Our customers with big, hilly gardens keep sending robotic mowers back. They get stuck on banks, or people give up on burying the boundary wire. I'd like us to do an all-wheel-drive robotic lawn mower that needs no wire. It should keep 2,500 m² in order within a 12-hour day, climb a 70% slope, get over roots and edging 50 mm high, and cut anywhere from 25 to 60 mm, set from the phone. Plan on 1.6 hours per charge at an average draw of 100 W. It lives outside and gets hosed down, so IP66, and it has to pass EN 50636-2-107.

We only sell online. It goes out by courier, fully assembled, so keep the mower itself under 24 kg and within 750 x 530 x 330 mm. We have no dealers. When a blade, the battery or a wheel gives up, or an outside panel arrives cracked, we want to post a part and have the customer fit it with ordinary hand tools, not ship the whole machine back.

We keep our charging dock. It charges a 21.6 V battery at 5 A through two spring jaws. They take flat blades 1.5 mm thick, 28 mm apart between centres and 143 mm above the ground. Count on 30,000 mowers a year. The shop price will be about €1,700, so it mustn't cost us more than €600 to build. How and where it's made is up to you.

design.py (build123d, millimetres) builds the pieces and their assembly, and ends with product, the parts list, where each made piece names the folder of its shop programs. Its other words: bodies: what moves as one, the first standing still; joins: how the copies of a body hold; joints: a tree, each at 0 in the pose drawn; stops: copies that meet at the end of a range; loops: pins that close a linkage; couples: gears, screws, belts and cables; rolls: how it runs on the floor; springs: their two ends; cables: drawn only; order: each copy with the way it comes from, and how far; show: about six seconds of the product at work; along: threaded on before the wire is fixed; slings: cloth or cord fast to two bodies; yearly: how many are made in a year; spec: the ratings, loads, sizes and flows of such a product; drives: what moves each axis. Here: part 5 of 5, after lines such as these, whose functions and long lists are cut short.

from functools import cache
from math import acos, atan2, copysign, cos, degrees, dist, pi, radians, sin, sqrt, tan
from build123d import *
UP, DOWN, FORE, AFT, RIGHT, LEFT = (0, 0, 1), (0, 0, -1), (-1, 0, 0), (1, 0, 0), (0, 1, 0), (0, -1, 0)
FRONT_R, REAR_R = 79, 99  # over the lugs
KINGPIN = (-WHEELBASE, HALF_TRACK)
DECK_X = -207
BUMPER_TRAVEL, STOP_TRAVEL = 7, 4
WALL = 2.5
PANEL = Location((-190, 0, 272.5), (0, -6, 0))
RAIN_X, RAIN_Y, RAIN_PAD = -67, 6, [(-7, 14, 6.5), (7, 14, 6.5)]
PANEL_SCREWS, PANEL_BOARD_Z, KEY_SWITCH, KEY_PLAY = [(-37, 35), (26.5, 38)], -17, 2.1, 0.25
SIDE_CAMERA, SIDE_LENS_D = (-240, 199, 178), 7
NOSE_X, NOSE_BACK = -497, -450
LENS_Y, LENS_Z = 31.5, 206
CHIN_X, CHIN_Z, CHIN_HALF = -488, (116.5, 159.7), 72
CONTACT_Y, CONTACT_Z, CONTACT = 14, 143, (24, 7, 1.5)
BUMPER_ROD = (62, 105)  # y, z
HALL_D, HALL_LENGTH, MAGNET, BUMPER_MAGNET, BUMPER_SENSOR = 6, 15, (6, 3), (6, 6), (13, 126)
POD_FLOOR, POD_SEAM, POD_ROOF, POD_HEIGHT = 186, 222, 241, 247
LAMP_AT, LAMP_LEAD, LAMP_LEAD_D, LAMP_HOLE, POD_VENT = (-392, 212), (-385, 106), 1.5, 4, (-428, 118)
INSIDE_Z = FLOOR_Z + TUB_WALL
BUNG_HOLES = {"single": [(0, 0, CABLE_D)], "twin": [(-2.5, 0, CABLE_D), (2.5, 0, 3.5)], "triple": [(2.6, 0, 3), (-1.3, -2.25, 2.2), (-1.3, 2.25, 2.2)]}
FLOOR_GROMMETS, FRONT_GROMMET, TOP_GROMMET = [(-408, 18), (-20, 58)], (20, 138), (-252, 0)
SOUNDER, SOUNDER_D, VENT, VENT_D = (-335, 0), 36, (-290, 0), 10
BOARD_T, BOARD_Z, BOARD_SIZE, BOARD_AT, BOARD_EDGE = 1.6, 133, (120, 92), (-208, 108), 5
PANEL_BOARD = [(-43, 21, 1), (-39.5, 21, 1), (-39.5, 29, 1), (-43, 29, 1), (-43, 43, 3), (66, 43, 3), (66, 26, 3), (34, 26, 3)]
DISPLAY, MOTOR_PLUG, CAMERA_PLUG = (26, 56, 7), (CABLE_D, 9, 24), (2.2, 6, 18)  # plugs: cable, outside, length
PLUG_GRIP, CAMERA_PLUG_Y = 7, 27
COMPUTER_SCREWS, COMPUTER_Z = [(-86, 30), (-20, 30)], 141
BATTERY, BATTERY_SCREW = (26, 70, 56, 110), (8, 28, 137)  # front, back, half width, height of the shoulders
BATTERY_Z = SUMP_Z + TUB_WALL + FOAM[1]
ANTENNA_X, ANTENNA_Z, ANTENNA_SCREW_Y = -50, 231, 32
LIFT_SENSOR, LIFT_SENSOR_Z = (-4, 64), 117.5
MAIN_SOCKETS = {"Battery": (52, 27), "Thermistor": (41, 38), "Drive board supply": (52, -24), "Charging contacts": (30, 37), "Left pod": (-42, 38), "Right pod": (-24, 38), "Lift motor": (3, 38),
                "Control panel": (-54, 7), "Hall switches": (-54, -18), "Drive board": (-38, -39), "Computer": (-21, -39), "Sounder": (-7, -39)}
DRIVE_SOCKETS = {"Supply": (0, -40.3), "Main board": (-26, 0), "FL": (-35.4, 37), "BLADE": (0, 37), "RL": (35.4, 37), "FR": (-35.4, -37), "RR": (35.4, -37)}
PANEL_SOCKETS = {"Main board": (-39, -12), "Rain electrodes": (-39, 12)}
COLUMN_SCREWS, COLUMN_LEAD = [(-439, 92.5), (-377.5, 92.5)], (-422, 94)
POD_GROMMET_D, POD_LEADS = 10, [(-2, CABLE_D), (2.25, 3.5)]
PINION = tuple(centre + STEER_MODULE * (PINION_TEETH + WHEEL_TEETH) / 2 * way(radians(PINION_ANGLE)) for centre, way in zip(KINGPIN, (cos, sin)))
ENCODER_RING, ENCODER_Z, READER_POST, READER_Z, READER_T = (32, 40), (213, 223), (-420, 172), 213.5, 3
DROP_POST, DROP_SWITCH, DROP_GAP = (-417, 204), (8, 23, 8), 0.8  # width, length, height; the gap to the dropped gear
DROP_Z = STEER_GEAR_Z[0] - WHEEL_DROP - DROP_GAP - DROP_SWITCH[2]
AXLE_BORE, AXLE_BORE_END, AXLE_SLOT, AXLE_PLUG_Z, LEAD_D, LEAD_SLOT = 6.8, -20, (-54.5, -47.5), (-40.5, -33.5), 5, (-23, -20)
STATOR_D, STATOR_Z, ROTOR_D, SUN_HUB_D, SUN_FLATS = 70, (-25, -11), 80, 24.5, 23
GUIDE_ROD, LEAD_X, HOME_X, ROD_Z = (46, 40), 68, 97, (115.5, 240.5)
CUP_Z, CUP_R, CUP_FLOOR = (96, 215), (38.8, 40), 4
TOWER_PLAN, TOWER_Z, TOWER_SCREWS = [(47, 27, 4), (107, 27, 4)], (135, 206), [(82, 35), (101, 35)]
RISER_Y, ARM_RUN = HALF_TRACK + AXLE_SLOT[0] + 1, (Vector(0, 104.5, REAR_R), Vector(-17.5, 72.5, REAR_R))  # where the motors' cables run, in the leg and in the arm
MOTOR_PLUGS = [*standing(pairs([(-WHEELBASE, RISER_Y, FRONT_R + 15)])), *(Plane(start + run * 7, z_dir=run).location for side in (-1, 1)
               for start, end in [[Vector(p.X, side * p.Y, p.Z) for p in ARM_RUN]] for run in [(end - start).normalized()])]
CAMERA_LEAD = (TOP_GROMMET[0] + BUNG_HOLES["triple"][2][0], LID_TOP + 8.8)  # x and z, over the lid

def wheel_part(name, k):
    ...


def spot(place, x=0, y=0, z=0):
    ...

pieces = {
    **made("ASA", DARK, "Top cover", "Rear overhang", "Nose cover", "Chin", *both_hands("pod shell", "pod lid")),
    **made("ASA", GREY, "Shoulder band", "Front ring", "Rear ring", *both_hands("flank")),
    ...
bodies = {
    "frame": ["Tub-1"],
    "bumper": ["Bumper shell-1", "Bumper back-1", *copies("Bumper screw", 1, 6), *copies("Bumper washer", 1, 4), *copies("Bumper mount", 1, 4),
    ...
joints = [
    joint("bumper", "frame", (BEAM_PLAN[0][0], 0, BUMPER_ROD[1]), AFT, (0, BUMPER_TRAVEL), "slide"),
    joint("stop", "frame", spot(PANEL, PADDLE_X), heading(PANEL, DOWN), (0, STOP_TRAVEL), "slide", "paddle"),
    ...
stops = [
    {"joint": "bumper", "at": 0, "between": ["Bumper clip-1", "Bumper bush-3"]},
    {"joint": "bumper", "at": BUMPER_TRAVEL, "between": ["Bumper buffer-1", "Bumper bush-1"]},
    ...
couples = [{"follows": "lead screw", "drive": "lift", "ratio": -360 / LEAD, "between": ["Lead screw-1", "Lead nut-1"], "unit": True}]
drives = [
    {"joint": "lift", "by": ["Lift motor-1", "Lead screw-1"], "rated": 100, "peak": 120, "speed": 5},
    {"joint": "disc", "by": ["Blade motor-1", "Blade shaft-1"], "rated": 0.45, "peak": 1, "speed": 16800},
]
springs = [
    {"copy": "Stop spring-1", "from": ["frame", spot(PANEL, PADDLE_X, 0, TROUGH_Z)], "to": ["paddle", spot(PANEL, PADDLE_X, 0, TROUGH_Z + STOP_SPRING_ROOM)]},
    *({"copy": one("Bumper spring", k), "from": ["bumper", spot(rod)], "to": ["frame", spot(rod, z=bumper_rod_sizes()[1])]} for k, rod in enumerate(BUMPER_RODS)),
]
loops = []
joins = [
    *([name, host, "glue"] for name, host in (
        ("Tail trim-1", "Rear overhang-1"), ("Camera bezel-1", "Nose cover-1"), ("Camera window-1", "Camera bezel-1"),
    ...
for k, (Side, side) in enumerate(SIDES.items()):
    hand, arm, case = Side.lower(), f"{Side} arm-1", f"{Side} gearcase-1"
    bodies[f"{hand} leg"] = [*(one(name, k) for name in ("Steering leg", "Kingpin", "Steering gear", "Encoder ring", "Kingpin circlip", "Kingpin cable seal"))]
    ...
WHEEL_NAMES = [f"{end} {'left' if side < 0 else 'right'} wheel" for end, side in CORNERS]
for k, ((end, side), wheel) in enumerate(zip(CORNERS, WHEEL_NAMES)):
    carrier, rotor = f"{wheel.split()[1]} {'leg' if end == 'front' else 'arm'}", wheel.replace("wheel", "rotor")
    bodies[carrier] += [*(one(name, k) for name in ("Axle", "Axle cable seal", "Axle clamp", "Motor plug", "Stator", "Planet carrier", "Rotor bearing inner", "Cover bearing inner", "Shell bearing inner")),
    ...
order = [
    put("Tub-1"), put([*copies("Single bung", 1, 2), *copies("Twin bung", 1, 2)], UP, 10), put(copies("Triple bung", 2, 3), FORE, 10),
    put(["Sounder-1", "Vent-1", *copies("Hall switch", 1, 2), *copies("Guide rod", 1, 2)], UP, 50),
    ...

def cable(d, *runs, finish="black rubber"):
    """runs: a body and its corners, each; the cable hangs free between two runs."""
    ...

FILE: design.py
def down_to(board, socket, z, height=7, along=0):
    """The last two corners of a cable: over a socket, and at its mouth."""
    side, (u, v) = (-1, MAIN_SOCKETS[socket]) if board == "main" else (1, DRIVE_SOCKETS[socket])
    return [(BOARD_AT[0] + u, side * BOARD_AT[1] + v + along, top) for top in (z, BOARD_Z + BOARD_T + height)]


def on_side(side, *corners):
    return [(x, side * y, z) for x, y, z in corners]


def on_panel(*corners):
    return [spot(PANEL, *corner) for corner in corners]


def from_pod(side, lead, z):
    """Down the column, under the bumper's rod and up into the tub, through one hole of a twin bung."""
    (x, y), (u, v), low, step = COLUMN_LEAD, FLOOR_GROMMETS[0], BUMPER_ROD[1] - 8, BUNG_HOLES["twin"][lead][0]
    return on_side(side, (x + POD_LEADS[lead][0], y, low), (u + step, v, low), (u + step, v, z))


def through_front(side, lead, z):
    """Through one hole of a front bung, and past the cables that rise from the floor."""
    y, level_z = (at + step for at, step in zip(FRONT_GROMMET, BUNG_HOLES["triple"][lead]))
    return on_side(side, (-453, y, level_z), (-438, y, level_z), (-422, y - 12, z), (-330, y - 12, z))


def side_cables(k, side):
    hand, x, y, (top_x, _), pod_x = ("left", "right")[k], *KINGPIN, TOP_GROMMET, COLUMN_LEAD[0]
    core_y, (rear_x, rear_y), (hall_x, hall_y), sensor_y = y + STATOR_Z[0] + LEAD_D / 2, FLOOR_GROMMETS[1], LIFT_SENSOR, BUMPER_SENSOR[0]
    motor_end, reader, (lamp_x, lamp_y), lead_y, loop_z = PINION[1] - 62, READER_Z + READER_T / 2, LAMP_LEAD, core_y - 5.5, 235.8
    front_z, rear_z, pod_z, hall_z = (173, 164)[k], (186, 164)[k], (156, 160)[k], (150, 153)[k]
    (lens_y, lens_z), (camera_x, camera_z), top_y = (FRONT_GROMMET[0] + BUNG_HOLES["triple"][0][0], LENS_Z - 3), CAMERA_LEAD, BUNG_HOLES["triple"][2][1]
    (front_in, front_out), (rear_in, rear_out) = ([spot(MOTOR_PLUGS[n], z=depth) for depth in (PLUG_GRIP, MOTOR_PLUG[2] - PLUG_GRIP)] for n in (k, k + 2))
    return [
        *(cable(1.5, (f"{hand} {link}", on_side(side, (at, core_y, r + 23), (at, core_y, r), (at, lead_y, r)))) for link, at, r in (("leg", x, FRONT_R), ("arm", 0, REAR_R))),
        cable(4, (f"{hand} leg", [*on_side(side, (x, lead_y, FRONT_R), (x, RISER_Y, FRONT_R)), front_in])),
        cable(4, (f"{hand} arm", [*on_side(side, (0, lead_y, REAR_R), ARM_RUN[0]), rear_in])),
        # The cable turns with the kingpin as far as its notch. From there a loose loop of 190 under the pod's roof takes the steering by bending.
        cable(4, (f"{hand} leg", [front_out, *on_side(side, (x, RISER_Y, 133), (x, y - 32, 163.5), (x, y, 163.5), (x, y, loop_z), (x, y + 13, loop_z))]),
              ("frame", [*on_side(side, (x - 12.5, y + 26, loop_z), (x - 26, y + 26, loop_z), (x - 26, y - 32, loop_z), (x + 6, y - 52, loop_z), (pod_x + POD_LEADS[0][0], COLUMN_LEAD[1], 234)),
                         *from_pod(side, 0, front_z), (-305, 22 * side + 8, front_z), *down_to("drive", ("FL", "FR")[k], front_z, 13)])),
        cable(4, (f"{hand} arm", [rear_out, *on_side(side, ARM_RUN[1])]),
              ("frame", [*on_side(side, (rear_x, rear_y, 113), (rear_x, rear_y, rear_z)), (-90, 56, rear_z), *down_to("drive", ("RL", "RR")[k], rear_z, 13)])),
        cable(3.5, ("frame", [*on_side(side, (PINION[0] - 4.6, motor_end, 204.5), (pod_x + POD_LEADS[1][0], COLUMN_LEAD[1], 204.5)), *from_pod(side, 1, pod_z), (-300, 20 * side - 8, pod_z),
                              *down_to("main", f"{hand.title()} pod", pod_z)])),
        cable(1.5, ("frame", on_side(side, (READER_POST[0] + 5, READER_POST[1] - 3, reader), (PINION[0] - 19, 155, reader), (PINION[0] - 19, motor_end + 14, 212), (PINION[0] - 12, motor_end + 6, 210)))),
        cable(1.5, ("frame", on_side(side, (DROP_POST[0], y, DROP_Z), (DROP_POST[0], y, 199), (-427, 176, 199), (-427, 166, 199), (PINION[0] - 20, 152, 199), (PINION[0] - 20, motor_end + 14, 199),
                                     (PINION[0] - 13, motor_end + 6, 203)))),
        cable(LAMP_LEAD_D, ("frame", on_side(side, (lamp_x, LAMP_AT[1] - 2, POD_ROOF + 0.8), (lamp_x, lamp_y + 16, POD_ROOF + 3), (lamp_x, lamp_y, POD_ROOF + 3), (lamp_x, lamp_y, 226),
                                             (PINION[0] - 4.6, motor_end - 1.5, 221), (PINION[0] - 4.6, motor_end - 0.5, 205.5)))),
        cable(2.2, ("frame", [(CHIN_X + CONTACT[0], side * CONTACT_Y, CONTACT_Z), (-460, side * CONTACT_Y, CONTACT_Z), *through_front(side, 2, 144), (-275, -56 + 1.5 * side, 153),
                              (-190, -56 + 1.5 * side, 153), *down_to("main", "Charging contacts", 155, 11, 1.2 * side)]), finish=("black rubber", "red plastic")[k]),
        cable(2.2, ("frame", [*on_side(side, (CHIN_X + WALL + HALL_LENGTH, sensor_y, BUMPER_SENSOR[1]), (-464, sensor_y, BUMPER_SENSOR[1])), *through_front(side, 1, 139),
                              (-290, -50 + 2 * side, hall_z), *down_to("main", "Hall switches", hall_z, along=2.4 + 2.4 * k)])),
        cable(2.2, ("frame", [*on_side(side, (hall_x, hall_y, LIFT_SENSOR_Z + HALL_LENGTH), (hall_x, hall_y, 192 + 3 * k)), (-100, -52, 192 + 3 * k), *down_to("main", "Hall switches", 192 + 3 * k, along=-2.4 - 2.4 * k)])),
        cable(2.2, ("frame", on_side(side, (top_x + 4, SIDE_CAMERA[1] - 16, SIDE_CAMERA[2]), (top_x + 4, 173, SIDE_CAMERA[2]), (top_x + 4, 173, 190), (camera_x, 62, camera_z),
                                     (camera_x, CAMERA_PLUG_Y + CAMERA_PLUG[2] - PLUG_GRIP, camera_z)))),
        cable(2.2, ("frame", on_side(side, (camera_x, CAMERA_PLUG_Y + PLUG_GRIP, camera_z), (camera_x, top_y, camera_z), (camera_x, top_y, 220), (-240, 62, 220), (-110, 62, 220), (PORT_X, 14, 220), (PORT_X, 14, PORT_Z)))),
        cable(3, ("frame", [*on_side(side, (NOSE_X + 19, lens_y, lens_z), (-464, lens_y, lens_z), (-464, lens_y, FRONT_GROMMET[1]), (-432, lens_y, FRONT_GROMMET[1]), (-420, 30, 165)),
                            *((at, across_y + 3.5 * k, 203) for at, across_y in ((-300, -30), (-250, -60), (-110, -60), (PORT_X, -22))), (PORT_X, -22 + 3.5 * k, PORT_Z)])),
        cable(1.2, ("frame", on_panel((RAIN_X + 1.3, side * RAIN_Y, -6.5), (-58, side * RAIN_Y, -6.5), (-51, PANEL_SOCKETS["Rain electrodes"][1] + 0.7 * side, PANEL_BOARD_Z + 2.2),
                                      (PANEL_BOARD[0][0], PANEL_SOCKETS["Rain electrodes"][1] + 0.7 * side, PANEL_BOARD_Z + 2.2)))),
    ]


# Rails. 21.6 V, 21 A rated and 40 A peak: from the battery (45 A) through XT60 plugs, a 40 A fuse and the main switch, to both boards' bridges.
#   The main switch is three FETs. The middle key or the dock closes it, the controller holds it, and a long press opens it: the mower is then dead and draws nothing.
#   Charging, 5 A from the dock's 25.2 V charger: through a switch, a shunt and a diode. The controller reads the dock's voltage, the current and the pack's thermistor.
#   5 V, 3 A: step-down converter on the main board, for computer, cameras, lamps, encoders, Hall and drop switches and sounder.
#     Battery and dock feed it through a diode each, so the controller starts in the dock, and charges, when the pack has shut itself off.
#   3.3 V: 0.8 A regulator on the main board, for its controller and the display board; the drive board has a converter of its own.
# Hub motors (2.5 A, 5 A peak): three half bridges each on the drive board; a cable of 3 phases and 5 Hall cores, with a sealed plug in the leg or arm.
# Blade motor (7 A, 14 A peak): three half bridges; two contacts and two cores of 0.75 mm2 for each phase, and 5 Hall cores.
# Steering motors (0.5 A, 1.5 A peak) and lift motor (1 A a phase): full bridges on the main board. Each pod's cable carries motor, encoder, drop switch and lamp, which branch off at the motor.
# Lifting is sensed at all four wheels, and any two stop the blade: in front after 2.5 of the wheel's drop, behind at 3.7 degrees of droop, when 6 N is left on the spring's side of the wheel.
# The Hall switches of arms, bumper (2 of its travel) and the lift's home are taught their points in place; all are inputs of the main board, which carries the tilt sensor.
# Keys, display, rain electrodes and the stop paddle's two channels: the display board's cable.
# Either stop channel clears a latch, which stays cleared until the mower is restarted: the hub and blade motors are shorted, and so braked, and steering and lift lose their supply.
# Cameras and antenna go to the computer, which a cable of 4 cores ties to the main board. Plug housings go on after the leads are threaded; the boards are varnished against damp.
PORT_X, PORT_Z, PANEL_LEAD_X = COMPUTER_SCREWS[0][0] - 1, COMPUTER_Z + BOARD_T, TOP_GROMMET[0] + BUNG_HOLES["triple"][0][0]
cables = [
    *(one_cable for k, side in enumerate((-1, 1)) for one_cable in side_cables(k, side)),
    # The battery's lead has one plug, and is long enough to follow it out of the hatch; the thermistor's pair leaves its sleeve at the board's plug. The supply leads are flat twins of 4 mm2.
    cable(5, ("frame", [(38, -46, BATTERY_Z + BATTERY[3]), (38, -46, 225), (-5, -46, 225), (-25, -46, 179), (-105, -46, 179), *down_to("main", "Battery", 179, 16)]), finish="red plastic"),
    cable(2, ("frame", [*down_to("main", "Battery", 164, 16)[::-1], *down_to("main", "Thermistor", 164)])),
    cable(5, ("frame", [*down_to("main", "Drive board supply", 184, 16)[::-1], (-268, -62, 184), (-268, 40, 184), *down_to("drive", "Supply", 184, 16)]), finish="red plastic"),
    cable(7, ("deck", [(DECK_X - 12, -6, CUP_Z[0] + CUP_FLOOR + 62), (DECK_X - 12, -6, 192)]), ("frame", [(DECK_X - 4, 60, 211), *down_to("drive", "BLADE", 185, 13)])),
    cable(3, ("frame", [*down_to("main", "Drive board", 168)[::-1], (-280, -70, 168), (-280, 70, 168), *down_to("drive", "Main board", 168)])),
    cable(3, ("frame", [(DECK_X + LEAD_X, -21.15, 232), (DECK_X + LEAD_X, -52, 232), *down_to("main", "Lift motor", 200)])),
    cable(2.2, ("frame", [(DECK_X + HOME_X, 0, TOWER_Z[1] - 3 + HALL_LENGTH), (DECK_X + HOME_X, 0, 228), (DECK_X + HOME_X, -70, 224), *down_to("main", "Hall switches", 189)])),
    # The control panel's lead has a service loop on the lid: it is plugged with the top cover held 150 above its place.
    cable(3, ("frame", [spot(PANEL, PANEL_BOARD[0][0], PANEL_SOCKETS["Main board"][1], PANEL_BOARD_Z + 2.2), (-245, -12, 249.5), (-268, -14, 249.5), (-290, -45, 249), (-332, -45, 243), (-332, 0, 244),
                        (-285, 0, 255), (PANEL_LEAD_X, 0, 256), (PANEL_LEAD_X, 0, 226), (-262, -60, 218), *down_to("main", "Control panel", 196)])),
    cable(3, ("frame", [(PORT_X, -6, PORT_Z), (PORT_X, -6, 172), (-96, -60, 172), (-140, -135, 172), *down_to("main", "Computer", 172)])),
    cable(2, ("frame", [(COMPUTER_SCREWS[1][0] - 2, -12, ANTENNA_Z - BOARD_T), (COMPUTER_SCREWS[1][0] - 2, -12, 212), (COMPUTER_SCREWS[1][0], 12, 200), (COMPUTER_SCREWS[1][0], 12, PORT_Z)])),
    cable(1.5, ("frame", [(*SOUNDER, INSIDE_Z + 5.5), (*SOUNDER, 135), (-280, -45, 146), (-245, -135, 163), *down_to("main", "Sounder", 163)])),
]

product = {
    "name": "All-wheel-drive robotic lawn mower", "yearly": 30000, "pieces": pieces, "bodies": bodies, "joins": joins, "joints": joints, "stops": stops, "loops": loops,
    "couples": couples, "drives": drives, "springs": springs, "cables": cables, "order": order,
    "slings": [["Bellows-1", "frame", "deck"]],  # a rubber bellows, which folds between its two cuffs
    "rolls": {"along": list(FORE), "wheels": [[name, wheel_part("tyre", k)] for k, name in enumerate(WHEEL_NAMES)]},
    "show": [
        {"move": {"lift": -35, "disc": -540}, "seconds": 1.2},
        {"move": {"roll": 120, "float": 10, "disc": -1020}, "seconds": 0.5, "steady": True},
        {"move": {"roll": 240, "float": 0, "left arm": 4, "right arm": 4, "disc": -1500}, "seconds": 0.5, "steady": True},
        {"move": {"roll": 360, "left arm": 0, "right arm": 0, "disc": -1980}, "seconds": 0.5, "steady": True},
        {"move": {"left steering.turn": 55, "right steering.turn": 35, "disc": -2700}, "seconds": 1},
        {"move": {"left steering.turn": -35, "right steering.turn": -55, "disc": -3420}, "seconds": 1.2},
        {"move": {"left steering.turn": 0, "right steering.turn": 0, "bumper": BUMPER_TRAVEL, "disc": -3780}, "seconds": 0.6},
        {"move": {"bumper": 0, "roll": 200, "lift": 0, "disc": -3960}, "seconds": 1},
    ],
    "spec": {"size": [661, 475, 294], "grams": 21300, "volts": 21.6, "watts": 100, "ip": 66, "run_hours": 1.6},  # IPX6, untested for dust
}
